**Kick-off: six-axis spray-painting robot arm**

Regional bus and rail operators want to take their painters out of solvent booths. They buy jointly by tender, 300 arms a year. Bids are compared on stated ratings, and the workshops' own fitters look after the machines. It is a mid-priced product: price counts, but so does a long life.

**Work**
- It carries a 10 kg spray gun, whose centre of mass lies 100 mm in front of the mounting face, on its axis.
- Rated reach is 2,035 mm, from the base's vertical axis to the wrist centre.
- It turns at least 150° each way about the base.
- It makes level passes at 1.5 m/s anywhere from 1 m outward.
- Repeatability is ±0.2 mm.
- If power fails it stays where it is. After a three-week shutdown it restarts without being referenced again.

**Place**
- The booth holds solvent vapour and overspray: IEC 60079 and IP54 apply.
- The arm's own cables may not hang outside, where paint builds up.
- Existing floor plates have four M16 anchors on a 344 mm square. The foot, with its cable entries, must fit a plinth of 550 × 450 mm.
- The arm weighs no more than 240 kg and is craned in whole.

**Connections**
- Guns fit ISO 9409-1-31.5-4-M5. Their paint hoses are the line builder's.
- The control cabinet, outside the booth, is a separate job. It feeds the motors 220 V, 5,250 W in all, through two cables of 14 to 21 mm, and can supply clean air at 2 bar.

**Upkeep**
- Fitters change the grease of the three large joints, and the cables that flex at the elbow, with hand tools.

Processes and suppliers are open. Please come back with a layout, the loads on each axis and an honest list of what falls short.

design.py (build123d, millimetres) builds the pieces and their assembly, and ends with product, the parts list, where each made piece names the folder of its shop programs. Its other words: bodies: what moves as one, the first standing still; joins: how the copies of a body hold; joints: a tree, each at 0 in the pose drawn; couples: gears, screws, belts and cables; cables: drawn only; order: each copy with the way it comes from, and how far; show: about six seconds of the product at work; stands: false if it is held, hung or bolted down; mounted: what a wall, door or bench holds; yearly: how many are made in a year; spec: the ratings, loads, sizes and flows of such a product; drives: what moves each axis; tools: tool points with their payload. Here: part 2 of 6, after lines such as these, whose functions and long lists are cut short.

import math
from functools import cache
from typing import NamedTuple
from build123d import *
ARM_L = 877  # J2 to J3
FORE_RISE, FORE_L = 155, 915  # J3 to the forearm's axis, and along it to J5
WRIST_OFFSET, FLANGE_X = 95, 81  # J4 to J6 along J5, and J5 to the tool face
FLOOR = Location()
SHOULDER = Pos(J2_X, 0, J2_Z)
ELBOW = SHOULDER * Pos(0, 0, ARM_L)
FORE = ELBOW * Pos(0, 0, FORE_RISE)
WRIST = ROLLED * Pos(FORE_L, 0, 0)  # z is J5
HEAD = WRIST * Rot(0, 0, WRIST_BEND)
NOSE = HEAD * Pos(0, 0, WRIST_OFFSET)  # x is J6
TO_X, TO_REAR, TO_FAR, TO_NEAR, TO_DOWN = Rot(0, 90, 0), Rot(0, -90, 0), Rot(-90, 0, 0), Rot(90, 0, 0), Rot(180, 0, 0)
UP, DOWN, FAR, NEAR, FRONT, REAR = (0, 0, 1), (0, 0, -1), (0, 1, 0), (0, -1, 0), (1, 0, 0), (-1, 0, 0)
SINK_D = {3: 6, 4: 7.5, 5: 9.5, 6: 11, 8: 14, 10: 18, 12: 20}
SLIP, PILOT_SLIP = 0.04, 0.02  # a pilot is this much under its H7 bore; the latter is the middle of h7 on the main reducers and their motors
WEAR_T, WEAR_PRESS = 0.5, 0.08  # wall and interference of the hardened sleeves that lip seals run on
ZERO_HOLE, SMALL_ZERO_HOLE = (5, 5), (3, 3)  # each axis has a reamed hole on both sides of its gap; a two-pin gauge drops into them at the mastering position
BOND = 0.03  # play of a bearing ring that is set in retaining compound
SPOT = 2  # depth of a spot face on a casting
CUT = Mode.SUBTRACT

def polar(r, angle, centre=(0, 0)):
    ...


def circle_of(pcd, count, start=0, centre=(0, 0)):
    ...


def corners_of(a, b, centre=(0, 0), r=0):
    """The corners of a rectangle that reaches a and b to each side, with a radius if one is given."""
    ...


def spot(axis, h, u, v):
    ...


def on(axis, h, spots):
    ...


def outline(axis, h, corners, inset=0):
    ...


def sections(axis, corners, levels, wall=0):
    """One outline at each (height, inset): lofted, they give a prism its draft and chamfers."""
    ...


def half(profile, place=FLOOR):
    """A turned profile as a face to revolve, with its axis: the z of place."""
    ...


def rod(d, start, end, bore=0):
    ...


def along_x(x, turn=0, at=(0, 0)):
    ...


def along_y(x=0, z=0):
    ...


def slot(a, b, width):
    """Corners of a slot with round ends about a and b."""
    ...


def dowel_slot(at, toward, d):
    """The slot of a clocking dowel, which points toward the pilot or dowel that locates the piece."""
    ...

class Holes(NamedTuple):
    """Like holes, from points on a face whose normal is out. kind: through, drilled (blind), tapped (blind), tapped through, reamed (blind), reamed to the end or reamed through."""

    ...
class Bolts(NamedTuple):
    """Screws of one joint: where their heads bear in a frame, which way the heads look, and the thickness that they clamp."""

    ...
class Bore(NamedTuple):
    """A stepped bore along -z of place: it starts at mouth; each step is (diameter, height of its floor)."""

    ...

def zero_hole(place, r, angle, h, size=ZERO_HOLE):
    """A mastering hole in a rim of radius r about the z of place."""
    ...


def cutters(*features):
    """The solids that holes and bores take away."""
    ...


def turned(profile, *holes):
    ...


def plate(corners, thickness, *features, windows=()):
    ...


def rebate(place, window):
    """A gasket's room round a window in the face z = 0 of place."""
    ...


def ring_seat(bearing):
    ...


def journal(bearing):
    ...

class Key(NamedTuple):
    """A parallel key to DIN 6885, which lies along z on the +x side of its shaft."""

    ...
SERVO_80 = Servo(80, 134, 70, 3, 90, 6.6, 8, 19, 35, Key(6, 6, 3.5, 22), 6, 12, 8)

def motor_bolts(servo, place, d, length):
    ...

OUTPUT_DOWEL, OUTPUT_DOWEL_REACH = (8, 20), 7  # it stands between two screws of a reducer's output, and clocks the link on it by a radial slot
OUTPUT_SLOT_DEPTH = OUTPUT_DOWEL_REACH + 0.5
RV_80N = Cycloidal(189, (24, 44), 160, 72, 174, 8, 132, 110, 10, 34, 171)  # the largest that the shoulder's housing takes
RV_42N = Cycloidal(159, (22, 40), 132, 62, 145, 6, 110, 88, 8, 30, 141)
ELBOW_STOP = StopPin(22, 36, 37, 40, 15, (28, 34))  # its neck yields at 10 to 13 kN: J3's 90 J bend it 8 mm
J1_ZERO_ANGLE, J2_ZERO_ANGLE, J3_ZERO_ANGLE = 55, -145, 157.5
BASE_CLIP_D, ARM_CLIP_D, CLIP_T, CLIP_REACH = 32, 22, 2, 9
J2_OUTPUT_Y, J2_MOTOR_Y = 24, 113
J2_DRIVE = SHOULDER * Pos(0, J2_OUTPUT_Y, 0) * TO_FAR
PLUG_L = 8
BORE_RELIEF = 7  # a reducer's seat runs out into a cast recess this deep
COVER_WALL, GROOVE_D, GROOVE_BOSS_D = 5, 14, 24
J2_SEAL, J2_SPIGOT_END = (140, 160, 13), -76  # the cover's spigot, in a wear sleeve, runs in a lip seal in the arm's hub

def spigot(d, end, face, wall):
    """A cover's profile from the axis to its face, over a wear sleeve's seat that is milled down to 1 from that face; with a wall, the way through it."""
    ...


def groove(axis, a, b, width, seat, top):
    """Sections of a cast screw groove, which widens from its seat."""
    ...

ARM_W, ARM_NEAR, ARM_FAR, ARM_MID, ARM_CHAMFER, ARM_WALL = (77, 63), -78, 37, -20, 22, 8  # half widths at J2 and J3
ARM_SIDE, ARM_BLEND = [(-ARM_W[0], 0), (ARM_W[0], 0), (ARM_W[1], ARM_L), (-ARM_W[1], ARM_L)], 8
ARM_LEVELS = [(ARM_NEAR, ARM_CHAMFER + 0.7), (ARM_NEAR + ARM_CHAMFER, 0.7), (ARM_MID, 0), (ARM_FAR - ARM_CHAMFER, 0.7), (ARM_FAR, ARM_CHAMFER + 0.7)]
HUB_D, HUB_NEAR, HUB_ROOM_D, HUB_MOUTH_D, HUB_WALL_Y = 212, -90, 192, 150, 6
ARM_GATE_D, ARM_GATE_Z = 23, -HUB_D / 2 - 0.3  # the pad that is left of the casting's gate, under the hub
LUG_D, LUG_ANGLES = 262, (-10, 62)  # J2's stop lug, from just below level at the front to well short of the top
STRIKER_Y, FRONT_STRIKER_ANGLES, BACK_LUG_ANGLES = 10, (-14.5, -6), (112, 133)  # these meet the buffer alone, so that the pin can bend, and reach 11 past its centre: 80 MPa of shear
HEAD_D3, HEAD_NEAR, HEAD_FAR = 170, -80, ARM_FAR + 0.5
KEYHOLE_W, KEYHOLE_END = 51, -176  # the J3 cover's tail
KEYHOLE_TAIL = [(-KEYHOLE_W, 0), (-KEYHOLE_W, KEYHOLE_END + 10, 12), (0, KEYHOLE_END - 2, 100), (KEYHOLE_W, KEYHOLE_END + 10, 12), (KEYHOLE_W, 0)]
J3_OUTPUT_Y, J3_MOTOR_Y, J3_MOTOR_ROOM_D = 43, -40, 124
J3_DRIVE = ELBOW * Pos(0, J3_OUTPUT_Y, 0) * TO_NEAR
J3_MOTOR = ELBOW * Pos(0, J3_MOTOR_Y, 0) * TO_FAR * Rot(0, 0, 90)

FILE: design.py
ARM_PLATE, ARM_PLATE_T, ARM_WINDOW, ARM_PLATE_Z, ARM_PAD_X = (30, 50), 2, corners_of(22, 34, r=10), (230, 698), (75, 67.5)
ARM_SEATS = [Plane((x, ARM_MID, z), x_dir=FAR, z_dir=FRONT).location for x, z in zip(ARM_PAD_X, ARM_PLATE_Z)]
ARM_PLATE_PLACES = [SHOULDER * place for place in ARM_SEATS]
ARM_PLATE_BOLTS = [Bolts(place, on("z", ARM_PLATE_T, corners_of(20, 43)), UP, 4, 8, ARM_PLATE_T, "ISO7380") for place in ARM_PLATE_PLACES]
ARM_CLIP_BOSS_H = 20  # the clamps stand on bosses that keep their blind holes well inside the rear wall
ARM_CLIPS = [SHOULDER * Plane((ARM_CLIP_BOSS_H - x, ARM_MID - 8, z), x_dir=FAR, z_dir=FRONT).location for x, z in zip(ARM_PAD_X, (ARM_PLATE_Z[0], ARM_PLATE_Z[1] - 22))]
ARM_CLIP_BOLTS = [Bolts(place, [Vector(ARM_CLIP_D / 2 + CLIP_REACH, 0, CLIP_T)], UP, 5, 10, CLIP_T) for place in ARM_CLIPS]
# Twelve class 12.9 screws at 45 kN hold 4450 N m by friction; a steel ring spreads their heads' load to 120 MPa on the casting
CLAMP_RING, CLAMP_RING_T, CLAMP_RING_Y, CLAMP_RING_PLAY = (88, 132), 5, HUB_WALL_Y + SPOT, 0.6
CLAMP_RING_SEAT = (CLAMP_RING[0] - CLAMP_RING_PLAY, CLAMP_RING[1] + CLAMP_RING_PLAY)
CLAMP_RING_PLACE = SHOULDER * Pos(0, CLAMP_RING_Y, 0) * TO_NEAR
J2_OUTPUT_BOLTS = Bolts(CLAMP_RING_PLACE, on("z", CLAMP_RING_T, circle_of(RV_80N.output_pcd, 12, 15)), UP, 10, 40, J2_OUTPUT_Y - CLAMP_RING_Y + CLAMP_RING_T)
CLAMP_RING_HOLES = J2_OUTPUT_BOLTS.clear(CLAMP_RING_PLACE)
J3_CASE_BOLTS = Bolts(J3_DRIVE, on("z", RV_42N.flange_z[0], circle_of(RV_42N.pcd, 16, 11.25)), DOWN, 6, 30, RV_42N.flange_z[1] - RV_42N.flange_z[0])
J3_MOTOR_BOLTS = motor_bolts(SERVO_80, J3_MOTOR, 6, 20)
J3_PLUG = Bolts(ELBOW, on("y", J3_MOTOR_Y, [(0, 51), (22, -49)]), NEAR, 10, PLUG_L, 0, "plug")  # grease goes in at the lower port, beside the motor's sockets, and air and old grease leave by the upper
ELBOW_CAP_SEAT = -98
ELBOW_CAP_GROOVES = [(polar(76, a), polar(100, a)) for a in (-10, 30, 70, 110, 150, 190)] + [((s * 43, -90), (s * 65, -90)) for s in (-1, 1)] + [((s * 27, -163), (s * 33, -190)) for s in (-1, 1)]
ELBOW_CAP_BOLTS = Bolts(ELBOW, on("y", ELBOW_CAP_SEAT, [g[0] for g in ELBOW_CAP_GROOVES]), NEAR, 5, 25, HEAD_NEAR - ELBOW_CAP_SEAT)
DUCT_FOOT, DUCT_FOOT_Z, DUCT_FOOT_Y, DUCT_WINDOW = (41, 36), -156, ARM_FAR + 2, (23, 22)
DUCT_BOLTS = Bolts(ELBOW, on("y", DUCT_FOOT_Y + 8, corners_of(35, 26, (0, DUCT_FOOT_Z))), FAR, 5, 16, 8)
ELBOW_COUPLER, ELBOW_COUPLER_Z, ELBOW_COUPLER_EARS = (20, 11), (-22, 20), (6, 29.5, 3)  # the wrist's leads part here, in the duct's window; the purge air passes beside its ears
ELBOW_COUPLER_PLACE = ELBOW * Pos(0, DUCT_FOOT_Y, DUCT_FOOT_Z) * TO_FAR
ELBOW_COUPLER_BOLTS = Bolts(ELBOW_COUPLER_PLACE, on("z", ELBOW_COUPLER_EARS[2], [(0, side * 26) for side in (-1, 1)]), UP, 3, 8, ELBOW_COUPLER_EARS[2])
J3_STOP_SPOT = polar(100, -65, (0, ARM_L))
J3_STOP = ELBOW_STOP.seat(spot("y", HEAD_FAR - ELBOW_STOP.sink[1], *J3_STOP_SPOT), FAR)
DOWEL, DUCT_DOWELS = (4, 12), [(side * 35, DUCT_FOOT_Z + side * 12) for side in (-1, 1)]  # they centre the duct's spigot on J3
J2_SEAL_BORE = Bore(TO_NEAR, -HUB_NEAR, [(J2_SEAL[1], -HUB_NEAR - J2_SEAL[2])], 1)
J3_MOTOR_CORD = 1.5
J3_RING_BORE = Bore(Pos(0, 0, ARM_L) * TO_NEAR, -J3_MOTOR_Y, [(SERVO_80.pilot + 4, -J3_MOTOR_Y - 1.15)], 0)  # squeezes the motor's O-ring by 23%
J2_OUTPUT_BORE = Bore(TO_FAR, ARM_FAR + 0.5, [(RV_80N.body + 4, J2_OUTPUT_Y + 3.5), (RV_80N.output, J2_OUTPUT_Y)], 1)
J3_WEB_Y, GREASE_ROOM = J3_OUTPUT_Y - RV_42N.length - 3, (50, 4)
J3_BORE = Bore(along_y(0, ARM_L), HEAD_FAR, [(RV_42N.flange + 1, J3_OUTPUT_Y - RV_42N.flange_z[1]), (RV_42N.body, J3_WEB_Y + BORE_RELIEF)], 1, RV_42N.body)
J3_MOTOR_BORE = Bore(J3_BORE.place, J3_WEB_Y, [(SERVO_80.pilot, J3_MOTOR_Y)], 0)
HUB_PLUG = Bolts(SHOULDER, [Vector(0, HUB_WALL_Y, 0)], NEAR, 10, PLUG_L, 0, "plug")  # vents the first fill of grease
ARM_HOLES = [Holes(*J2_OUTPUT_BOLTS.seen_from(SHOULDER, CLAMP_RING_T), CLAMP_RING_HOLES.d, J2_OUTPUT_Y - CLAMP_RING_Y), J3_CASE_BOLTS.tapped(SHOULDER), J3_MOTOR_BOLTS.tapped(SHOULDER, J3_WEB_Y - J3_MOTOR_Y), J3_PLUG.tapped(SHOULDER, J3_WEB_Y - J3_MOTOR_Y),
             HUB_PLUG.tapped(SHOULDER, J2_OUTPUT_Y - GREASE_ROOM[1] - HUB_WALL_Y), ELBOW_CAP_BOLTS.tapped(SHOULDER), DUCT_BOLTS.tapped(SHOULDER, 11), J3_STOP,
             Holes(on("y", DUCT_FOOT_Y, [(x, z + ARM_L) for x, z in DUCT_DOWELS]), Vector(FAR), DOWEL[0], DOWEL[1] / 2, "reamed"),
             RV_80N.slot_hole(SHOULDER.inverse() * J2_DRIVE, FAR), ELBOW_COUPLER_BOLTS.tapped(SHOULDER)]
J2_DOWEL_SLOT = dowel_slot((RV_80N.output_pcd / 2, 0), (0, 0), OUTPUT_DOWEL[0])
ARM_ZERO_HOLES = [zero_hole(TO_FAR, HUB_D / 2, J2_ZERO_ANGLE, 18), zero_hole(along_y(0, ARM_L), HEAD_D3 / 2, J3_ZERO_ANGLE, -6)]
ARM_FRONT_HOLES = [bolts.tapped(SHOULDER, 13) for bolts in ARM_PLATE_BOLTS] + [bolts.tapped(SHOULDER) for bolts in ARM_CLIP_BOLTS]
KEYHOLE_WINDOW = corners_of(24, 28, (0, ARM_L - 128), 12)


def raised(corners, dz):
    return [(c[0], c[1] + dz, *c[2:]) for c in corners]


def stop_lug(y, inset, span):
    r, turn = LUG_D / 2 - inset, math.degrees(2 * inset / LUG_D)
    angles = (span[0] + turn, sum(span) / 2, span[1] - turn)
    rim, root = (on("y", y, [polar(radius, a) for a in angles]) for radius in (r, HUB_D / 2 - 6))
    return Face(Wire([Edge.make_three_point_arc(*rim), Edge.make_line(rim[2], root[2]), Edge.make_three_point_arc(*root[::-1]), Edge.make_line(root[0], rim[0])]))


@cache
def upper_arm_skin():
    far = ARM_FAR + 0.5
    with BuildPart() as skin:
        loft(sections("y", ARM_SIDE, ARM_LEVELS), ruled=True)
        fillet(skin.edges().filter_by(lambda edge: edge.length > ARM_L / 2 and abs(edge.center().Y - ARM_MID) > 1), ARM_BLEND)
        revolve(**half([(0, HUB_NEAR), (HUB_D - 9, HUB_NEAR), (HUB_D - 2.5, HUB_NEAR + 3), (HUB_D, ARM_MID), (HUB_D - 2.2, far), (0, far)], TO_FAR))
        for span, end, inset in ((LUG_ANGLES, far - 1, 0), (BACK_LUG_ANGLES, STRIKER_Y, 0), (FRONT_STRIKER_ANGLES, STRIKER_Y, 0.5)):
            loft([stop_lug(y, inset + draft, span) for y, draft in ((ARM_MID - 4, 0.2), (ARM_MID, 0), (end, 0.021 * (end - ARM_MID)))], ruled=True)
        revolve(**half([(0, HEAD_NEAR), (HEAD_D3 - 2.2, HEAD_NEAR), (HEAD_D3, ARM_MID), (HEAD_D3 - 2.2, HEAD_FAR), (0, HEAD_FAR)], along_y(0, ARM_L)))
        loft(sections("y", raised(KEYHOLE_TAIL, ARM_L), [(HEAD_NEAR, 0), (ARM_NEAR + ARM_CHAMFER, -0.5)]), ruled=True)
        loft(sections("y", corners_of(*DUCT_FOOT, (0, ARM_L + DUCT_FOOT_Z), 8), [(ARM_FAR - 6, -0.3), (DUCT_FOOT_Y, 0)]), ruled=True)
        revolve(**half([(0, ARM_FAR - 26), (ELBOW_STOP.boss + 1, ARM_FAR - 26), (ELBOW_STOP.boss, HEAD_FAR), (0, HEAD_FAR)], along_y(*J3_STOP_SPOT)))
        for x, z in zip(ARM_PAD_X, ARM_PLATE_Z):
            extrude(outline("x", x, corners_of(*ARM_PLATE, (ARM_MID, z), 8)), 6, dir=REAR)
    return skin.part


@cache
def upper_arm_room():
    """Hollow from the hub to the head, with a window under each plate, the cover's tail and the duct."""
    levels = [(ARM_NEAR + ARM_WALL, ARM_CHAMFER + 4), (ARM_NEAR + ARM_CHAMFER + 4, ARM_WALL), (ARM_FAR - ARM_CHAMFER - 4, ARM_WALL), (ARM_FAR - ARM_WALL, ARM_CHAMFER + 4)]
    with BuildPart() as room:
        loft(sections("y", ARM_SIDE, levels), ruled=True)
        revolve(**half(rod(HUB_D - 8, HUB_WALL_Y, 60), TO_FAR), mode=CUT)
        revolve(**half(rod(HEAD_D3 + 10, -100, 60), along_y(0, ARM_L)), mode=CUT)
        revolve(**half([(0, HUB_NEAR - 1), (HUB_MOUTH_D, HUB_NEAR - 1), (HUB_MOUTH_D, HUB_NEAR + J2_SEAL[2] + 3), (J2_SEAL[1] + 14, HUB_NEAR + J2_SEAL[2] + 3), (HUB_ROOM_D, HUB_NEAR + 12, 4), (HUB_ROOM_D, HUB_WALL_Y, 8), (0, HUB_WALL_Y)], TO_FAR))
        for p in ELBOW_CAP_BOLTS.points:  # bosses behind the blind holes
            revolve(**half(rod(ELBOW_CAP_BOLTS.d + 11, HEAD_NEAR, HEAD_NEAR + 17), along_y(p.X, p.Z + ARM_L)), mode=CUT)
        extrude(outline("y", HEAD_FAR, slot(J3_STOP_SPOT, polar(20, 50, J3_STOP_SPOT), ELBOW_STOP.boss - 1)), ELBOW_STOP.sink[1] + ELBOW_STOP.depth + 12, dir=NEAR, mode=CUT)  # the stop's boss runs into the corner
        for bolts in ARM_CLIP_BOLTS:
            revolve(**half(rod(20, 1 - ARM_CLIP_BOSS_H, 0), SHOULDER.inverse() * bolts.frame * Pos(bolts.points[0].X - 2, 0)), mode=CUT)
        revolve(**half(rod(J3_MOTOR_ROOM_D, HEAD_NEAR - 4, J3_MOTOR_Y), along_y(0, ARM_L)))
        revolve(**half(rod(RV_42N.body + 4, J3_WEB_Y, J3_WEB_Y + BORE_RELIEF), along_y(0, ARM_L)))
        revolve(**half(rod(GREASE_ROOM[0], J2_OUTPUT_Y - GREASE_ROOM[1], J2_OUTPUT_Y + 4), TO_FAR))
        extrude(outline("y", HEAD_NEAR - 4, KEYHOLE_WINDOW), 20, dir=FAR)
        extrude(outline("y", DUCT_FOOT_Y + 4, corners_of(*DUCT_WINDOW, (0, ARM_L + DUCT_FOOT_Z), 10)), 22, dir=NEAR)
        for place in ARM_SEATS:
            extrude(outline("z", 4, ARM_WINDOW).moved(place), 20, dir=REAR)
    return room.part


def make_upper_arm():
    with BuildPart() as arm:
        add(upper_arm_skin())
        revolve(**half(rod(ARM_GATE_D, ARM_GATE_Z, ARM_GATE_Z + 4), Pos(0, ARM_MID)))
        add(upper_arm_room(), mode=CUT)
        revolve(**half(rod(CLAMP_RING_SEAT[1], HUB_WALL_Y, CLAMP_RING_Y, CLAMP_RING_SEAT[0]), TO_FAR), mode=CUT)
        for place in ARM_SEATS:
            extrude(**rebate(place, ARM_WINDOW), mode=CUT)
        add(cutters(J2_OUTPUT_BORE, J2_SEAL_BORE, J3_BORE, J3_MOTOR_BORE, J3_RING_BORE), mode=CUT)
        add(cutters(*ARM_HOLES, *ARM_FRONT_HOLES, *ARM_ZERO_HOLES), mode=CUT)
        extrude(outline("y", J2_OUTPUT_Y, J2_DOWEL_SLOT), OUTPUT_SLOT_DEPTH, dir=NEAR, mode=CUT)
    return arm.part


def make_clamp_ring():
    return turned(rod(CLAMP_RING[1], 0, CLAMP_RING_T, CLAMP_RING[0]), CLAMP_RING_HOLES)


# ---------------------------------------------------------------- covers of the elbow; their origin is on J3
ELBOW_CAP_D, ELBOW_CAP_FACE_D, ELBOW_CAP_BREAK, ELBOW_CAP_FACE, ELBOW_TAIL_FACE = 167, 114, -168, -195, -165
ELBOW_DISH_D, ELBOW_DISH_DEPTH, ELBOW_TAB_W = 94, 8, 9
ELBOW_NECK = [(-KEYHOLE_W + 2, 0), (-KEYHOLE_W + 2, -112), (KEYHOLE_W - 2, -112), (KEYHOLE_W - 2, 0)]
ELBOW_RIB = [(ELBOW_TAIL_FACE + 1, 14, -140), (ELBOW_CAP_FACE + 1, 8, -80)]  # it runs down the neck to the tail: height, half width and lower end of its foot and its crest
ELBOW_CAP_HOLES = [ELBOW_CAP_BOLTS.clear(ELBOW, SPOT)]


def elbow_cap(wall):
    foot, face = HEAD_NEAR + (wall and 4), ELBOW_CAP_FACE + (wall and wall + ELBOW_DISH_DEPTH)
    with BuildPart() as cap:
        revolve(**half([(0, foot), (ELBOW_CAP_D - 2 * wall, foot), (ELBOW_CAP_D - 3.4 - 2 * wall, ELBOW_CAP_BREAK + wall / 2), (ELBOW_CAP_FACE_D + (wall and 12), face), (0, face)], TO_FAR))
        loft(sections("y", KEYHOLE_TAIL, [(foot, 0), (ELBOW_TAIL_FACE + 4 + wall, 1.6), (ELBOW_TAIL_FACE + wall, 5)], wall), ruled=True)
        extrude(outline("x", -60, [(ELBOW_TAIL_FACE - 4, -154), (ELBOW_TAIL_FACE + 34, -182), (ELBOW_TAIL_FACE - 4, -200)], -wall), 120, dir=FRONT, mode=CUT)
        top = 79 + wall  # the neck slopes from the dished face down to the tail
        loft([outline("y", ELBOW_TAIL_FACE + 4 + wall, ELBOW_NECK, wall), outline("y", face, [(-33, 0), (-33, -top), (33, -top), (33, 0)])], ruled=True)
    return cap.part


@cache
def elbow_cap_skin():
    face, r = ELBOW_CAP_FACE, ELBOW_DISH_D / 2
    with BuildPart() as skin:
        add(elbow_cap(0))
        ball = (r * r + ELBOW_DISH_DEPTH ** 2) / (2 * ELBOW_DISH_DEPTH)
        with Locations((0, face + ELBOW_DISH_DEPTH - ball, 0)):
            Sphere(ball, mode=CUT)
        for side in (-1, 1):  # two tabs reach into the dish
            loft(sections("y", corners_of(9, ELBOW_TAB_W, (side * (r - 3), 8)), [(face + 7, -1), (face - 0.5, 1)]), ruled=True)
        loft([outline("y", y, [(-w, -70), (-w, end), (w, end), (w, -70)]) for y, w, end in ELBOW_RIB], ruled=True)
        for a, b in ELBOW_CAP_GROOVES:
            loft(groove("y", a, b, 12, ELBOW_CAP_SEAT - SPOT, face - 2), ruled=True, mode=CUT)
    return skin.part


@cache
def elbow_cap_room():
    with BuildPart() as room:
        add(elbow_cap(COVER_WALL))
        for a, b in ELBOW_CAP_GROOVES:
            extrude(outline("y", HEAD_NEAR + 10, slot(a, b, GROOVE_BOSS_D)), 130, dir=NEAR, mode=CUT)
    return room.part


def make_elbow_cap():
    with BuildPart() as cap:
        add(elbow_cap_skin())
        add(elbow_cap_room(), mode=CUT)
        add(cutters(*ELBOW_CAP_HOLES), mode=CUT)
    return cap.part


BOSS_Y, BOSS_WALL_Y, BOSS_MOUTH_D = (39, 84), 60, 104  # the forearm's boss on J3
DUCT_D, DUCT_Y, DUCT_W = 124, (BOSS_Y[1] + 2, 108), 28  # the duct leads the wrist's cables over J3
J3_SEAL, J3_SPIGOT_END, DUCT_WALL = (90, 110, 8), 74, 4  # its spigot, in a wear sleeve, runs in a lip seal in the boss
J3_SPIGOT_D = J3_SEAL[0] - 2 * WEAR_T
DUCT_FOOT_T = DUCT_BOLTS.grip + SPOT
DUCT_HOLES = [DUCT_BOLTS.clear(ELBOW, SPOT), Holes(on("y", DUCT_FOOT_Y, DUCT_DOWELS[1:]), Vector(NEAR), DOWEL[0], DUCT_FOOT_T, "reamed through")]
DUCT_DOWEL_SLOT = dowel_slot(*DUCT_DOWELS, DOWEL[0])  # the dowel nearer to J3 locates the duct, the other clocks it


def elbow_duct(wall):
    low, high, under, top = DUCT_FOOT_Z - DUCT_FOOT[1], DUCT_FOOT_Z + DUCT_FOOT[1] - 1 - wall, DUCT_Y[0] + wall, DUCT_Y[1] - wall
    with BuildPart() as duct:
        loft(sections("y", [(-DUCT_W, 0), (-DUCT_W, low + 1, 10), (DUCT_W, low + 1, 10), (DUCT_W, 0)], [(DUCT_FOOT_Y - wall, 0), (top - 6, 1.3), (top, 7)], wall), ruled=True)
        extrude(outline("x", -60, [(20, 20), (20, high), (under, high, 8 + wall), (under, 20)]), 120, dir=FRONT, mode=CUT)
        revolve(**half([*spigot(J3_SPIGOT_D, J3_SPIGOT_END, DUCT_Y[0], wall), (DUCT_D - 2 * wall, under), (DUCT_D - 1 - 2 * wall, top - 8), (DUCT_D - 17 - 2 * wall, top), (0, top)], TO_FAR))
    return duct.part


@cache
def elbow_duct_skin():
    with BuildPart() as skin:
        add(elbow_duct(0))
        loft(sections("y", corners_of(*DUCT_FOOT, (0, DUCT_FOOT_Z), 8), [(DUCT_FOOT_Y, 0), (DUCT_FOOT_Y + DUCT_FOOT_T, 0.3)]), ruled=True)
    return skin.part


def elbow_duct_room():
    return elbow_duct(DUCT_WALL)


def make_elbow_duct():
    with BuildPart() as duct:
        add(elbow_duct_skin())
        add(elbow_duct_room(), mode=CUT)
        add(cutters(*DUCT_HOLES), mode=CUT)
        extrude(outline("y", DUCT_FOOT_Y, DUCT_DOWEL_SLOT), DUCT_FOOT_T, dir=FAR, mode=CUT)
    return duct.part


# ---------------------------------------------------------------- forearm; its origin is on J4, above J3
FORE_WALL, FORE_BOTTOM, FORE_REAR, FORE_END = 6, -57, -24, 795
CASE_TOP, CASE_NEAR, CASE_FAR, CASE_CHAMFER, CASE_FAR_CHAMFER = 81, -63, 98, 20, 12  # the elbow housing
CASE_SIDE = [(-80, FORE_BOTTOM), (165, FORE_BOTTOM), (230, -2), (230, 42), (192, CASE_TOP), (-80, CASE_TOP)]
CASE_LEVELS = [(CASE_NEAR, CASE_CHAMFER + 0.8), (CASE_NEAR + CASE_CHAMFER, 0.8), (0, 0), (CASE_FAR - CASE_FAR_CHAMFER, 1.6), (CASE_FAR, CASE_FAR_CHAMFER + 1.6)]
BEAM_BLEND = 5
BEAM = [(0, FORE_BOTTOM - 0.6), *((y, z, BEAM_BLEND) for y, z in ((33, FORE_BOTTOM), (43, -44), (43, -4), (53, 13), (53, 21), (26, 35))), (0, 35.6)]  # one side of the section
BEAM_ROOM = [(-36, -38), (-25, -51), (25, -51), (36, -38), (36, 22), (24, 29), (-24, 29), (-36, 22)]
COLLAR_R, COLLAR_CHAMFER, FLARE_X = 59, 22, (738, 755)  # the nose passes the chamfers as J5 turns
FLARE = [(732, 0.6), (741, 0.72), (748, 0.88), (756, 0.97), (766, 1)]  # the beam blends into the collar's outline: place and size of each section
GUSSET = [(30, -180), (72, -142), (101, -76, 130), (162, FORE_BOTTOM + 1), (162, -30), (20, -30)]  # it is also J3's lower stop
J3_LUG = [(*polar(r, a, (0, -FORE_RISE)), *blend) for r, a, *blend in ((76, 138), (112, 174, 8), (112, 189.5), (83.5, 189.5, 5), (82, 197), (70, 197))]  # the upper one: 40 MPa at its root as the pin bends
GUSSET_Y, GUSSET_RIM = (BOSS_Y[0] + 3, 58), (12, 5)  # width and height of the rim along its curved edge
THROAT = [(FORE_REAR + 1, -30), (FORE_REAR + 1, -FORE_RISE), (52, -FORE_RISE), (52, -30)]
ELBOW_PLATE, ELBOW_PLATE_T = [(30, -25, 6), (138, -25, 10), (177, 7, 10), (177, 54, 6), (30, 54, 6)], 2
ELBOW_WINDOW = [(45, -7, 12), (134, -7, 16), (162, 16, 16), (162, 39, 12), (45, 39, 12)]
ELBOW_PLATE_SPOTS = [(38, -17), (134, -17), (169, 46), (38, 46)]
ELBOW_PAD_Y = (CASE_NEAR - 1, CASE_FAR + 1)
ELBOW_SEATS = [(Pos(0, ELBOW_PAD_Y[0], 0) * TO_NEAR, ELBOW_WINDOW), (Pos(0, ELBOW_PAD_Y[1], 0) * TO_FAR, [(x, -z, r) for x, z, r in ELBOW_WINDOW])]
ELBOW_PLATE_PLACE = FORE * ELBOW_SEATS[0][0]
FAR_PLATE_PLACE = FORE * Pos(0, ELBOW_PAD_Y[1] + ELBOW_PLATE_T, 0) * TO_NEAR  # the same plate, other face out, opens on the J4 motor's plugs and slide
ELBOW_PLATE_BOLTS = Bolts(ELBOW_PLATE_PLACE, on("z", ELBOW_PLATE_T, ELBOW_PLATE_SPOTS), UP, 4, 8, ELBOW_PLATE_T, "ISO7380")
FAR_PLATE_BOLTS = Bolts(FAR_PLATE_PLACE, on("z", 0, ELBOW_PLATE_SPOTS), DOWN, 4, 8, ELBOW_PLATE_T, "ISO7380")
FORE_CLIP_X, FORE_CLIP_SPOT, FORE_CLIP_BOSS = 42, (69, -43), corners_of(15, 8, (57, -44.5), 3)  # grips the wrist's leads where they come up from J3; a driver reaches its screw from behind, past the motor plate
FORE_CLIP = FORE * along_x(FORE_CLIP_X, 180, FORE_CLIP_SPOT) * TO_DOWN
FORE_CLIP_BOLT = Bolts(FORE_CLIP, [Vector(ARM_CLIP_D / 2 + CLIP_REACH, 0, CLIP_T)], UP, 5, 10, CLIP_T)
PIPE, PIPE_X, PIPE_SPOT, PIPE_LUG_X, PIPE_LUG_T = (6, 8), (108, 763), (24, -30), (110, 747), 14  # it leads a purge tube to the collar's end, 13 clear of the J4 tube
PIPE_LUG = [(15, -55), (15, -21, 9), (40, -21, 3), (40, -55)]
PIPE_HOLES = [Holes(on("x", x, [PIPE_SPOT]), Vector(out), PIPE[1] + 0.2, PIPE_LUG_T) for x, out in ((PIPE_LUG_X[0], REAR), (PIPE_LUG_X[1] + PIPE_LUG_T, FRONT))]
REAR_OPENING = [(-49.5, -22), (-22, -49.5), (58, -49.5), (58, -24), (91, -16), (91, 62), (-26, 62), (-49.5, 38.5)]  # the wrist drive slides in here
REAR_FLANGE_T, MOTOR_PLATE_T, BEARING_PLATE_T = 16, 8, 10
REAR_CAP_END, REAR_CAP_SEAT = -142, -41
REAR_CAP_GROOVES = [((-56, z), (-80, z)) for z in (-6, 52)] + [((91, -31), (115, -31)), ((10, 73), (10, 100)), ((78, 72), (78, 100)), ((68, -49), (68, -75))]
REAR_CAP_BOLTS = Bolts(FORE, on("x", REAR_CAP_SEAT, [g[0] for g in REAR_CAP_GROOVES]), REAR, 5, 25, FORE_REAR - REAR_CAP_SEAT)
DRIVE_BOLTS = Bolts(FORE, on("x", FORE_REAR - MOTOR_PLATE_T, [(-39.5, -41), (70, -30), (46, 68), (-34, 66)]), REAR, 5, 16, MOTOR_PLATE_T)
DRIVE_DOWELS = [(-20, 66.5), (62.5, -32)]
J3_OUTPUT_BOLTS = Bolts(ELBOW, on("y", BOSS_WALL_Y - 8, circle_of(RV_42N.output_pcd, 12, 15)), FAR, 8, 25, BOSS_WALL_Y - 8 - J3_OUTPUT_Y)
COLLAR_SEAT, COLLAR_SPOTS = 815, [polar(52.5, a) for a in (35, 90, 145)] + [(s * 30, -47) for s in (-1, 1)] + [(s * y, z) for y, z in ((50, -28), (52.5, 4)) for s in (-1, 1)]
COLLAR_BOLTS = Bolts(FORE, on("x", COLLAR_SEAT, COLLAR_SPOTS), FRONT, 5, 30, COLLAR_SEAT - FORE_END)
COLLAR_DOWELS, COLLAR_DOWEL_DEPTH = [(0, -52), polar(52.5, 60)], 7
J3_OUTPUT_BORE = Bore(Pos(0, 0, -FORE_RISE) * TO_NEAR, -BOSS_Y[0], [(RV_42N.output, -J3_OUTPUT_Y)])
J3_SEAL_BORE = Bore(along_y(0, -FORE_RISE), BOSS_Y[1], [(J3_SEAL[1], BOSS_Y[1] - J3_SEAL[2])])

FORE_HOLES = [J3_OUTPUT_BOLTS.clear(FORE, 8), ELBOW_PLATE_BOLTS.tapped(FORE, FORE_WALL + 2), REAR_CAP_BOLTS.tapped(FORE), DRIVE_BOLTS.tapped(FORE), COLLAR_BOLTS.tapped(FORE),
              Holes(on("x", FORE_END, COLLAR_DOWELS), Vector(FRONT), DOWEL[0], COLLAR_DOWEL_DEPTH, "reamed to the end"), Holes(on("x", FORE_REAR, DRIVE_DOWELS), Vector(REAR), DOWEL[0], DOWEL[1] / 2, "reamed"),
              FAR_PLATE_BOLTS.tapped(FORE, FORE_WALL + 2), FORE_CLIP_BOLT.tapped(FORE), RV_42N.slot_hole(FORE.inverse() * J3_DRIVE, NEAR),
              zero_hole(along_y(0, -FORE_RISE), HEAD_D3 / 2 - 1, J3_ZERO_ANGLE, BOSS_Y[0] + 6)]
J3_DOWEL_SLOT = dowel_slot((RV_42N.output_pcd / 2, -FORE_RISE), (0, -FORE_RISE), OUTPUT_DOWEL[0])


def mirrored(side):
    return side + [(-y, *more) for y, *more in side[-2:0:-1]]


def collar_outline(draft=0):
    """Round above, flat at the sides and below."""
    r, low = COLLAR_R, FORE_BOTTOM
    return [(r, r, r), (-r, r, r), (-r, low + COLLAR_CHAMFER), (COLLAR_CHAMFER - r, low + draft), *([(0, low)] if draft else []), (r - COLLAR_CHAMFER, low + draft), (r, low + COLLAR_CHAMFER)]


def gusset():
    with BuildPart() as web:
        loft(sections("y", GUSSET, [(GUSSET_Y[0], 3), (GUSSET_Y[0] + 3, 0), (GUSSET_Y[1], 0.5)]), ruled=True)
        loft(sections("y", GUSSET, [(GUSSET_Y[0], GUSSET_RIM[0] - 2), (GUSSET_Y[0] + GUSSET_RIM[1], GUSSET_RIM[0])]), ruled=True, mode=CUT)
    return web.part


@cache
def forearm_skin():
    on_j3 = along_y(0, -FORE_RISE)
    with BuildPart() as skin:
        loft(sections("y", CASE_SIDE, CASE_LEVELS), ruled=True)
        split(bisect_by=Plane.YZ.offset(FORE_REAR))
        extrude(outline("x", 120, mirrored(BEAM)), FLARE_X[1] - 120, dir=FRONT)
        loft([outline("x", x, [tuple(v * size for v in c) for c in collar_outline(0.9)]) for x, size in (*FLARE, (FORE_END, 1))], ruled=True)
        revolve(**half([(0, BOSS_Y[0]), (HEAD_D3 - 2, BOSS_Y[0]), (HEAD_D3 - 4, 52), (DUCT_D + 6, BOSS_Y[1]), (0, BOSS_Y[1])], on_j3))
        loft(sections("y", THROAT, [(GUSSET_Y[0], 0), (BOSS_Y[1] - 8, 0.8), (BOSS_Y[1] - 0.5, 6)]), ruled=True)
        add(gusset())
        loft(sections("y", J3_LUG, [(GUSSET_Y[0], 0), (GUSSET_Y[1], 0.5)]), ruled=True)
        for y, inward in zip(ELBOW_PAD_Y, (FAR, NEAR)):
            extrude(outline("y", y, ELBOW_PLATE), 2, dir=inward)
    return skin.part


@cache
def forearm_room():
    """The drive's room, the shafts' tunnel and the cable way up from J3."""
    levels = [(CASE_NEAR + FORE_WALL, CASE_CHAMFER + 3), (CASE_NEAR + CASE_CHAMFER + 3, FORE_WALL), (CASE_FAR - CASE_FAR_CHAMFER - 2, FORE_WALL + 1), (CASE_FAR - FORE_WALL, CASE_FAR_CHAMFER + 2)]
    with BuildPart() as room:
        loft(sections("y", CASE_SIDE, levels), ruled=True)
        split(bisect_by=Plane.YZ.offset(FORE_REAR + REAR_FLANGE_T))
        extrude(outline("x", FORE_REAR - 4, [(*c, 6) for c in REAR_OPENING]), REAR_FLANGE_T + 5, dir=FRONT)
        extrude(outline("x", 150, BEAM_ROOM), FLARE_X[1] - 150, dir=FRONT)
        revolve(**half([(0, FLARE_X[0]), (50, FLARE_X[0]), (88, FLARE_X[1] + 6), (88, FORE_END + 4), (0, FORE_END + 4)], TO_X))
        revolve(**half([(0, BOSS_WALL_Y), (BOSS_MOUTH_D + 14, BOSS_WALL_Y), (BOSS_MOUTH_D + 14, BOSS_Y[1] - 14), (BOSS_MOUTH_D, BOSS_Y[1] - 12), (BOSS_MOUTH_D, BOSS_Y[1] + 1), (0, BOSS_Y[1] + 1)], along_y(0, -FORE_RISE)))
        extrude(outline("z", -FORE_RISE + 30, corners_of(24, 9, (18, BOSS_WALL_Y + 9), 5)), FORE_RISE - 74, dir=UP)
        extrude(outline("x", FORE_CLIP_X, FORE_CLIP_BOSS), 16, dir=FRONT, mode=CUT)
        for x in PIPE_LUG_X:
            extrude(outline("x", x, PIPE_LUG), PIPE_LUG_T, dir=FRONT, mode=CUT)
        for y in (CASE_NEAR - 5, CASE_FAR - 9):
            extrude(outline("y", y, ELBOW_WINDOW), 14, dir=FAR)
    return room.part


def make_forearm():
    with BuildPart() as forearm:
        add(forearm_skin())
        add(forearm_room(), mode=CUT)
        for place, window in ELBOW_SEATS:
            extrude(**rebate(place, window), mode=CUT)
        add(cutters(J3_OUTPUT_BORE, J3_SEAL_BORE), mode=CUT)
        add(cutters(*FORE_HOLES, *PIPE_HOLES), mode=CUT)
        extrude(outline("y", J3_OUTPUT_Y, J3_DOWEL_SLOT), OUTPUT_SLOT_DEPTH, dir=FAR, mode=CUT)
    return forearm.part


CASE_SECTION = [(CASE_NEAR, FORE_BOTTOM + CASE_CHAMFER + 0.8), (CASE_NEAR + CASE_CHAMFER, FORE_BOTTOM + 0.8), (CASE_FAR - CASE_FAR_CHAMFER, FORE_BOTTOM + 0.8), (CASE_FAR, FORE_BOTTOM + CASE_FAR_CHAMFER + 0.8),
                (CASE_FAR, CASE_TOP - CASE_FAR_CHAMFER - 0.8), (CASE_FAR - CASE_FAR_CHAMFER, CASE_TOP - 0.8), (CASE_NEAR + CASE_CHAMFER, CASE_TOP - 0.8), (CASE_NEAR, CASE_TOP - CASE_CHAMFER - 0.8)]
REAR_CAP_HOLES = [REAR_CAP_BOLTS.clear(FORE, SPOT)]


@cache
def rear_cap_skin():
    with BuildPart() as skin:
        loft(sections("x", CASE_SECTION, [(FORE_REAR, 0), (REAR_CAP_END + 9, 2), (REAR_CAP_END, 10)]), ruled=True)
        for a, b in REAR_CAP_GROOVES:
            loft(groove("x", a, b, 11, REAR_CAP_SEAT - SPOT, REAR_CAP_END - 2), ruled=True, mode=CUT)
    return skin.part


@cache
def rear_cap_room():
    with BuildPart() as room:
        loft(sections("x", CASE_SECTION, [(FORE_REAR + 4, 0), (REAR_CAP_END + 10, 2), (REAR_CAP_END + 4.5, 7)], 4.5), ruled=True)
        for a, b in REAR_CAP_GROOVES:
            loft(groove("x", a, b, 19, FORE_REAR + 6, REAR_CAP_END), ruled=True, mode=CUT)
    return room.part


def make_rear_cap():
    with BuildPart() as cap:
        add(rear_cap_skin())
        add(rear_cap_room(), mode=CUT)
        add(cutters(*REAR_CAP_HOLES), mode=CUT)
    return cap.part


# ---------------------------------------------------------------- collar and wrist
class StrainWave(NamedTuple):
    """Hollow strain-wave unit of size 20; the flange's lower face is z = 0, the output is up."""

    flange: float = 95
    flange_t: float = 8
    pcd: float = 84
    body: float = 74
    depth: float = 25.5
    top: float = 19
    bore: float = 21
    shaft: float = 26
    output: float = 62
    output_pcd: float = 46
    recess: float = 31
    input: float = 34
    input_pcd: float = 27.5
    input_z: float = -31.5
    ratio: int = 50


UNIT = StrainWave()
J4_SEAT, COLLAR_STEP, COLLAR_END, COLLAR_RING_D, J4_SEAL = FORE_END + 4, 848, 862, 112, (70, 90, 10)
J4_UNIT = FORE * Pos(J4_SEAT, 0, 0) * TO_X
J4_UNIT_BOLTS = Bolts(J4_UNIT, on("z", 0, circle_of(UNIT.pcd, 12, 15)), DOWN, 3, 16, UNIT.flange_t)
COLLAR_GROOVES = [(s, (1.3 * s[0], 1.3 * s[1])) for s in COLLAR_SPOTS[:3]] + [(s, (s[0], -70)) for s in COLLAR_SPOTS[3:5]] + [(s, (1.4 * s[0], s[1])) for s in COLLAR_SPOTS[5:]]
COLLAR_GROOVE_W, COLLAR_SEAM, COLLAR_RING_CHAMFER = 11, 1.5, 2  # a chamfer marks the seam to the forearm
COLLAR_BORES = [Bore(TO_REAR, -FORE_END, [(UNIT.flange + 0.6, -J4_SEAT - UNIT.flange_t), (UNIT.body, -COLLAR_STEP + 10)]), Bore(TO_X, COLLAR_END, [(J4_SEAL[1], COLLAR_END - J4_SEAL[2]), (J4_SEAL[1] - 12, COLLAR_STEP - 10)])]
COLLAR_HOLES = [COLLAR_BOLTS.clear(FORE), J4_UNIT_BOLTS.tapped(FORE), Holes(on("x", FORE_END, COLLAR_DOWELS[:1]), Vector(REAR), DOWEL[0], COLLAR_DOWEL_DEPTH, "reamed"),
                Holes(on("x", FORE_END, COLLAR_DOWELS[1:]), Vector(REAR), DOWEL[0] - 0.2, COLLAR_DOWEL_DEPTH, "drilled"), zero_hole(along_x(0), COLLAR_RING_D / 2, -12, COLLAR_END - 7, SMALL_ZERO_HOLE)]
COLLAR_DOWEL_SLOT = dowel_slot(*COLLAR_DOWELS[::-1], DOWEL[0])  # the lower dowel locates the collar, the upper clocks it


def make_collar():
    with BuildPart() as collar:
        loft(sections("x", collar_outline(), [(FORE_END, COLLAR_SEAM), (FORE_END + COLLAR_SEAM, 0), (COLLAR_STEP, 0)]), ruled=True)
        revolve(**half([(0, COLLAR_STEP), (COLLAR_RING_D, COLLAR_STEP), (COLLAR_RING_D, COLLAR_END, COLLAR_RING_CHAMFER), (0, COLLAR_END)], TO_X))
        for a, b in COLLAR_GROOVES:
            extrude(outline("x", COLLAR_SEAT, slot(a, b, COLLAR_GROOVE_W)), COLLAR_END - COLLAR_SEAT, dir=FRONT, mode=CUT)
        add(cutters(*COLLAR_BORES), mode=CUT)
        add(cutters(*COLLAR_HOLES), mode=CUT)
        extrude(outline("x", FORE_END, COLLAR_DOWEL_SLOT), COLLAR_DOWEL_DEPTH, dir=FRONT, mode=CUT)
    return collar.part


HOUSING_X, HOUSING_TOP, HOUSING_SIDE, HOUSING_BACK, HOUSING_LOW = (-45, 39), 40, 56, -46, -44
HOUSING_SECTION = [(HOUSING_SIDE, HOUSING_BACK), (HOUSING_SIDE, 28), (44, HOUSING_TOP), (HOUSING_LOW, HOUSING_TOP), (HOUSING_LOW, HOUSING_BACK, 40)]
GEAR_ROOM_D, GEAR_ROOM_X = 64.5, -35
TUBE_BEARING, BEARING_REACH = (20, 37, 9), 38  # it begins this far from the wrist's centre
HOUSING_BOLTS = Bolts(WRIST, on("x", HOUSING_X[0] + 3.5, circle_of(56, 8, 0)), FRONT, 4, 12, 3.5)
END_CAP_D, END_CAP_T, END_CAP_SPIGOT, END_CAP_CROWN = 78, 6, 1.5, (62, 30, 3)  # the crown: its foot, top and rise
END_CAP_BOLTS = Bolts(WRIST, on("x", HOUSING_X[1] + 3, circle_of(71, 4, 45)), FRONT, 3, 8, 3)
WRIST_PLUG = Bolts(WRIST, [Vector(HOUSING_X[1] + END_CAP_T + END_CAP_CROWN[2], 0, 0)], FRONT, 10, PLUG_L, 0, "plug")
LID, LID_T, LID_CENTRE, LID_WINDOW_D = (36, 36), 6, (-7, -9), 38
LID_PLACE = WRIST * Plane((LID_CENTRE[0], HOUSING_SIDE, LID_CENTRE[1]), x_dir=FRONT, z_dir=FAR).location
LID_BOLTS = Bolts(LID_PLACE, on("z", LID_T - 3.2, corners_of(30, 30)), UP, 3, 8, LID_T - 3.2)
RETAINER = [(-39, -44, 8), (39, -44, 8), (44.5, 0, 44), (39, 44, 8), (-39, 44, 8), (-44.5, 0, 44)]
RETAINER_TOP, RETAINER_D, RETAINER_END, RETAINER_PILOT, RETAINER_FOOT, RETAINER_BORE = 51, 86, 60, 74, 22, 54
RETAINER_BOLTS = Bolts(WRIST, on("z", HOUSING_TOP - 34, corners_of(31, 38.5)), DOWN, 4, 40, 34)
HOUSING_BORES = [Bore(TO_X, HOUSING_X[1], [(GEAR_ROOM_D, GEAR_ROOM_X), (TUBE_BEARING[1] - 4, HOUSING_X[0])]), Bore(FLOOR, HOUSING_TOP, [(RETAINER_PILOT, RETAINER_FOOT - 1.5), (RETAINER_BORE, 12)], 0.3),
                 Bore(Pos(LID_CENTRE[0], 0, LID_CENTRE[1]) * TO_FAR, HOUSING_SIDE, [(LID_WINDOW_D, 6)]), Bore(TO_REAR, -HOUSING_X[0], [(ring_seat(TUBE_BEARING), BEARING_REACH)])]
HOUSING_HOLES = [HOUSING_BOLTS.clear(WRIST, GEAR_ROOM_X - HOUSING_X[0] - HOUSING_BOLTS.grip), END_CAP_BOLTS.tapped(WRIST), LID_BOLTS.tapped(WRIST), RETAINER_BOLTS.clear(WRIST, HOUSING_TOP - RETAINER_BOLTS.grip - HOUSING_BACK),
                 zero_hole(TO_X, -HOUSING_BACK, 0, HOUSING_X[0] + 6, SMALL_ZERO_HOLE)]
SCREW_NOTCHES = [slot((p.X, HOUSING_BACK), (p.X, -9), SINK_D[4] + 0.5) for p in RETAINER_BOLTS.points if p.Y < 0]  # where the counterbores run out
SCREW_NOTCH_DEPTH = 5.5


def make_wrist_housing():
    with BuildPart() as housing:
        extrude(outline("x", HOUSING_X[0], HOUSING_SECTION), HOUSING_X[1] - HOUSING_X[0], dir=FRONT)
        for bore in HOUSING_BORES:
            add(cutters(bore), mode=CUT)
        add(cutters(*HOUSING_HOLES), mode=CUT)
        for notch in SCREW_NOTCHES:
            extrude(outline("y", HOUSING_LOW, notch), SCREW_NOTCH_DEPTH, dir=FAR, mode=CUT)
    return housing.part


class CupSet(NamedTuple):
    """Strain-wave cup set, at its heights along the joint's axis, with the cup's floor up."""

    spline_d: float
    spline_z: tuple
    spline_pcd: float
    cup_d: float
    floor: float
    boss: tuple  # diameter and thickness
    bore: float
    pcd: float
    ratio: int


J5_SET = CupSet(70, (28, 35.5), 62, 51.5, 59, (32, 3.5), 16, 24, 50)  # size 20; it follows the mitres, so their play and the long tube's twist reach the head divided by 50
J5_BEARING, J5_BEARING_Z, J5_SEAL, J5_SNAP_RING = (60, 76, 8), 44.5, (70, 78, 5), (73, 78.5, 0.9)
J5_BEARING_TOP, J5_SEAL_Z = J5_BEARING_Z + J5_BEARING[2], RETAINER_END - J5_SEAL[2]
J5_SPLINE_BOLTS = Bolts(WRIST, on("z", J5_SET.spline_z[1], circle_of(J5_SET.spline_pcd, 12, 15)), UP, 3, 14, J5_SET.spline_z[1] - J5_SET.spline_z[0])
RETAINER_BLANK_D = 114
RETAINER_PROFILE = [(RETAINER_BORE, RETAINER_FOOT), (RETAINER_PILOT - SLIP, RETAINER_FOOT, 0.5), (RETAINER_PILOT - SLIP, HOUSING_TOP), (RETAINER_BLANK_D, HOUSING_TOP), (RETAINER_BLANK_D, RETAINER_TOP), (RETAINER_D, RETAINER_TOP),
                    (RETAINER_D, RETAINER_END, 0.5), (J5_SEAL[1], RETAINER_END, 0.5), (J5_SEAL[1], J5_SEAL_Z), (ring_seat(J5_BEARING), J5_SEAL_Z, 0.3), (ring_seat(J5_BEARING), J5_BEARING_TOP + 1), (J5_SNAP_RING[1], J5_BEARING_TOP + 1),
                    (J5_SNAP_RING[1], J5_BEARING_TOP), (ring_seat(J5_BEARING), J5_BEARING_TOP), (ring_seat(J5_BEARING), J5_BEARING_Z), (J5_SET.spline_d + 2, J5_BEARING_Z), (J5_SET.spline_d + 2, HOUSING_TOP + 2),
                    (J5_SET.spline_d, HOUSING_TOP + 1), (J5_SET.spline_d, J5_SET.spline_z[0]), (RETAINER_BORE, J5_SET.spline_z[0])]
RETAINER_HOLES = [RETAINER_BOLTS.tapped(WRIST), J5_SPLINE_BOLTS.tapped(WRIST, J5_SET.spline_z[0] - RETAINER_FOOT), zero_hole(FLOOR, -HOUSING_LOW, -90, HOUSING_TOP + 5, SMALL_ZERO_HOLE)]


def make_bearing_retainer():
    with BuildPart() as retainer:
        revolve(**half(RETAINER_PROFILE))
        extrude(outline("z", RETAINER_FOOT, RETAINER), RETAINER_END - RETAINER_FOOT, dir=UP, mode=Mode.INTERSECT)
        add(cutters(*RETAINER_HOLES), mode=CUT)
    return retainer.part


LID_HOLES = [LID_BOLTS.clear(LID_PLACE, 3.2)]


def make_wrist_lid():
    return plate(corners_of(*LID, r=4), LID_T, *LID_HOLES)


HEAD_FOOT, HEAD_SEAT, SPINDLE_FLANGE_D, HEAD_ROOM_D = 61.5, 66.5, 68, 30
HEAD_PROFILE = [(43.5, HEAD_FOOT), (42, 73), (38, 88), (30, 106), (17, 119), (0, 123)]  # radius and height of the rounded head
HEAD_NOSE_D, HEAD_NOSE_X, SPLINE_D, SPLINE_X, SPLINE_W = 68, 38, 50, 35, 6
HATCH_TURN, HATCH_TILT, HATCH_REACH, HATCH, HATCH_T, HATCH_WINDOW_D = -30, 62, 23, (30, 21), 4, 26
HATCH_LIP = 3  # the seat's upper edge runs square behind the hatch, for a wall under its screws
HATCH_BOSS_H, HATCH_BOSS_DRAFT = 80, 3.5
HATCH_ON_HEAD = Pos(0, 0, WRIST_OFFSET) * Rot(0, 0, HATCH_TURN) * Rot(HATCH_TILT, 0, 0) * Pos(9, 0, HATCH_REACH)
HATCH_PLACE = HEAD * HATCH_ON_HEAD
HATCH_BOLTS = Bolts(HATCH_PLACE, on("z", HATCH_T - 2, corners_of(HATCH[0] - 7, HATCH[1] - 6)), UP, 3, 6, HATCH_T - 2, "ISO7380")
SPINDLE_BOLTS = Bolts(HEAD, on("z", HEAD_SEAT - 3.3, circle_of(43, 9, 20)[1:-1]), DOWN, 4, 12, 3.3)  # the gap under the nose clocks the head
NOSE_BOLTS = Bolts(NOSE, on("x", HEAD_NOSE_X + 8.5, circle_of(59, 6)), FRONT, 3, 14, 8.5)
HEAD_BORES = [Bore(TO_DOWN, -HEAD_FOOT, [(SPINDLE_FLANGE_D, -HEAD_SEAT)]), Bore(Pos(0, 0, WRIST_OFFSET) * TO_X, HEAD_NOSE_X, [(SPLINE_D, 20)])]
HEAD_HOLES = [SPINDLE_BOLTS.tapped(HEAD), NOSE_BOLTS.tapped(HEAD), HATCH_BOLTS.tapped(HEAD), zero_hole(FLOOR, HEAD_PROFILE[0][0], 180, HEAD_FOOT + 4, SMALL_ZERO_HOLE)]


def hatch_boss_section(drop):
    """The seat's outline so far below it, with draft and with the lip behind its upper edge."""
    lip = HATCH_LIP * math.tan(math.radians(HATCH_TILT)) / 2 if drop else 0
    return outline("z", 0, corners_of(HATCH[0], HATCH[1] + lip, (0, lip), 5), -HATCH_BOSS_DRAFT * drop / HATCH_BOSS_H).moved(Pos(0, 0, -drop) * HATCH_ON_HEAD)


@cache
def wrist_head_skin():
    with BuildPart() as skin:
        with BuildSketch(Plane.XZ):
            with BuildLine():
                Spline(HEAD_PROFILE, tangents=[(-0.08, 1), (-1, 0)])
                Polyline(HEAD_PROFILE[-1], (0, HEAD_FOOT), HEAD_PROFILE[0])
            make_face()
        revolve(axis=Axis.Z)
        revolve(**half([(0, 0), (50, 0), (HEAD_NOSE_D, 30), (HEAD_NOSE_D, HEAD_NOSE_X), (0, HEAD_NOSE_X)], Pos(0, 0, WRIST_OFFSET) * TO_X))
        split(bisect_by=Plane(HATCH_ON_HEAD).offset(-0.5), keep=Keep.BOTTOM)
        loft([hatch_boss_section(drop) for drop in (HATCH_BOSS_H, HATCH_LIP / math.cos(math.radians(HATCH_TILT)), 0)], ruled=True)
        split(bisect_by=Plane.XY.offset(HEAD_FOOT))
        split(bisect_by=Plane.YZ.offset(HEAD_NOSE_X), keep=Keep.BOTTOM)
    return skin.part


@cache
def wrist_head_room():
    with BuildPart() as room:
        revolve(**half([(0, HEAD_FOOT - 4), (HEAD_ROOM_D, HEAD_FOOT - 4), (HEAD_ROOM_D, WRIST_OFFSET - 13), (38, WRIST_OFFSET - 9), (38, WRIST_OFFSET + 16, 8), (0, WRIST_OFFSET + 16)]))
        revolve(**half(rod(42, 0, HEAD_NOSE_X + 12), Pos(0, 0, WRIST_OFFSET) * TO_X))
        revolve(**half(rod(HATCH_WINDOW_D, -HATCH_REACH, 4), HATCH_ON_HEAD * Pos(-6, 0, 0)))
    return room.part


def make_wrist_head():
    with BuildPart() as head:
        add(wrist_head_skin())
        add(wrist_head_room(), mode=CUT)
        add(cutters(*HEAD_BORES), mode=CUT)
        add(cutters(*HEAD_HOLES), mode=CUT)
    return head.part


HATCH_HOLES = [HATCH_BOLTS.clear(HATCH_PLACE, 2)]


def make_hatch():
    return plate(corners_of(*HATCH, r=5), HATCH_T, *HATCH_HOLES)


# Turned pieces: each profile runs round from the lower end of the bore, as (diameter, height) or (diameter, height, chamfer).
ON_J4, ON_J6 = WRIST * TO_X, NOSE * TO_X
NECK_START, NECK_STEP, NECK_D, NECK_END_D, TUBE_BEARING_X = J4_SEAT + UNIT.top - FORE_L, COLLAR_END + 1 - FORE_L, 94, 78, -BEARING_REACH - TUBE_BEARING[2]
NECK_BOLTS = Bolts(WRIST, on("x", NECK_START + 11, circle_of(UNIT.output_pcd, 8, 22.5)), FRONT, 4, 16, 11)
NECK_SEAT_D, J4_TRACK_L = J4_SEAL[0] - 2 * WEAR_T, 13  # for the wear sleeve
NECK_PROFILE = [(UNIT.shaft + 1, NECK_START - 1.8), (UNIT.recess - SLIP, NECK_START - 1.8, 0.4), (UNIT.recess - SLIP, NECK_START), (NECK_SEAT_D - 1, NECK_START, 1), (NECK_SEAT_D - 1, NECK_STEP - J4_TRACK_L - 1),
                (NECK_SEAT_D, NECK_STEP - J4_TRACK_L), (NECK_SEAT_D, NECK_STEP), (NECK_D, NECK_STEP, 0.5), (NECK_D, NECK_STEP + 1.5), (NECK_END_D, HOUSING_X[0]),
                (ring_seat(TUBE_BEARING), HOUSING_X[0], 0.3), (ring_seat(TUBE_BEARING), TUBE_BEARING_X), (32, TUBE_BEARING_X), (32, TUBE_BEARING_X - 4), (UNIT.shaft + 1, TUBE_BEARING_X - 4)]
NECK_HOLES = [NECK_BOLTS.clear(ON_J4, HOUSING_X[0] - NECK_START - NECK_BOLTS.grip), HOUSING_BOLTS.tapped(ON_J4)]


def make_neck():
    return turned(NECK_PROFILE, *NECK_HOLES)


END_CAP_TOP = HOUSING_X[1] + END_CAP_T
END_CAP_PROFILE = [(0, HOUSING_X[1] - END_CAP_SPIGOT), (GEAR_ROOM_D - SLIP, HOUSING_X[1] - END_CAP_SPIGOT, 0.3), (GEAR_ROOM_D - SLIP, HOUSING_X[1]), (END_CAP_D, HOUSING_X[1]), (END_CAP_D, END_CAP_TOP, 1.5),
                   (END_CAP_CROWN[0], END_CAP_TOP), (END_CAP_CROWN[1], END_CAP_TOP + END_CAP_CROWN[2]), (0, END_CAP_TOP + END_CAP_CROWN[2])]
END_CAP_HOLES = [END_CAP_BOLTS.clear(ON_J4, END_CAP_T - END_CAP_BOLTS.grip), WRIST_PLUG.tapped(ON_J4, END_CAP_T + END_CAP_CROWN[2] + END_CAP_SPIGOT)]


def make_end_cap():
    return turned(END_CAP_PROFILE, *END_CAP_HOLES)


class Circlip(NamedTuple):
    """DIN 471, or a snap ring without lugs."""

    shaft: float
    groove: float
    thickness: float = 1.2
    width: float = 1.3

    def cut(self, z):
        """Its groove in a rising profile, from z upward."""
        return [(self.shaft, z), (self.groove, z), (self.groove, z + self.width), (self.shaft, z + self.width)]


class Mitre(NamedTuple):
    """A mitre gear: the apex of its cone is the origin, its hub is up."""

    module: float
    teeth: int
    face: float
    bore: float
    hub: float
    front: float
    back: float


CLIP_20, CLIP_25, TUBE_KEY = Circlip(20, 19), Circlip(25 - BOND, 23.9), Key(3, 3, 1.8, 10)  # the keys carry 1.6 N m at the most: 36 MPa
J5_MITRE, WAVE_MITRE, J6_MITRE = Mitre(1.5, 30, 7, 20, 30, 20, 36), Mitre(1.5, 30, 7, 25, 32, 20, 28.5), Mitre(1, 20, 4.2, 8, 16, 7.6, 17.2)
SHAFT_D, SHAFT_BEARING, SHAFT_END, FLAT_DEPTH, MITRE_SCREW_Z = 8, (8, 12, 3.5), 8, 0.5, 14.3  # of the three J6 shafts
MITRE_KEY_Z, HUB_BEARING, HUB_BEARING_Z = 29, (15, 21, 4), (19.2, 37)
RING_15, RING_25, RING_60 = (Circlip(d, groove, 0.9, 1) for d, groove in ((journal(HUB_BEARING), 14.2), (WAVE_MITRE.bore, 23.9), (journal(J5_BEARING), 58.2)))
SPINDLE_BORE, SPINDLE_END = J5_SET.cup_d + 2, J5_BEARING_Z - 5.6  # the spindle is a bell over the flexspline
SPINDLE_PROFILE = [(SPINDLE_BORE, SPINDLE_END, 0.4), (journal(J5_BEARING), SPINDLE_END, 0.4), *RING_60.cut(J5_BEARING_Z - RING_60.width), (journal(J5_BEARING), J5_BEARING_TOP), (65, J5_BEARING_TOP), (65, J5_SEAL_Z - 1), (J5_SEAL[0], J5_SEAL_Z - 1, 0.3),
                   (J5_SEAL[0], HEAD_FOOT - 0.5, 0.8), (SPINDLE_FLANGE_D - SLIP, HEAD_FOOT - 0.5), (SPINDLE_FLANGE_D - SLIP, HEAD_SEAT, 0.5), (J5_SET.bore, HEAD_SEAT, 0.3), (J5_SET.bore, J5_SET.floor, 0.4), (SPINDLE_BORE, J5_SET.floor)]
QUILL_END, QUILL_TOP, QUILL_BORE, QUILL_NECK_D, QUILL_FLANGE_T = J6_MITRE.back, WRIST_OFFSET - J6_MITRE.back, 10.5, 16.6, 3  # it clamps the flexspline, and carries the wave hub outside and the cross shaft inside
QUILL_SEAT, WAVE_HUB_TOP = J5_SET.floor - J5_SET.boss[1], HUB_BEARING_Z[1] + HUB_BEARING[2]
J5_CUP_BOLTS = Bolts(HEAD, on("z", QUILL_SEAT - QUILL_FLANGE_T, circle_of(J5_SET.pcd, 8, 22.5)), DOWN, 4, 12, J5_SET.boss[1] + QUILL_FLANGE_T)
# Eight class 12.9 screws at 6.5 kN hold 94 N m by friction, and two dowels in the flexspline's pin holes bear J5's peak by themselves; the quill shuts them in
CUP_DOWEL, CUP_DOWEL_Z, CUP_DOWELS = (3, 8), QUILL_SEAT + 0.1, circle_of(27, 2)
CUP_PIN_HOLES = Holes(on("z", J5_SET.floor, CUP_DOWELS), Vector(UP), CUP_DOWEL[0], J5_SET.boss[1])
SPINDLE_HOLES = [SPINDLE_BOLTS.clear(HEAD, HEAD_SEAT - SPINDLE_BOLTS.grip - J5_SET.floor), J5_CUP_BOLTS.tapped(HEAD, HEAD_SEAT - J5_SET.floor),
                 Holes(CUP_PIN_HOLES.points, Vector(DOWN), CUP_DOWEL[0], CUP_DOWEL_Z + CUP_DOWEL[1] - J5_SET.floor, "reamed")]
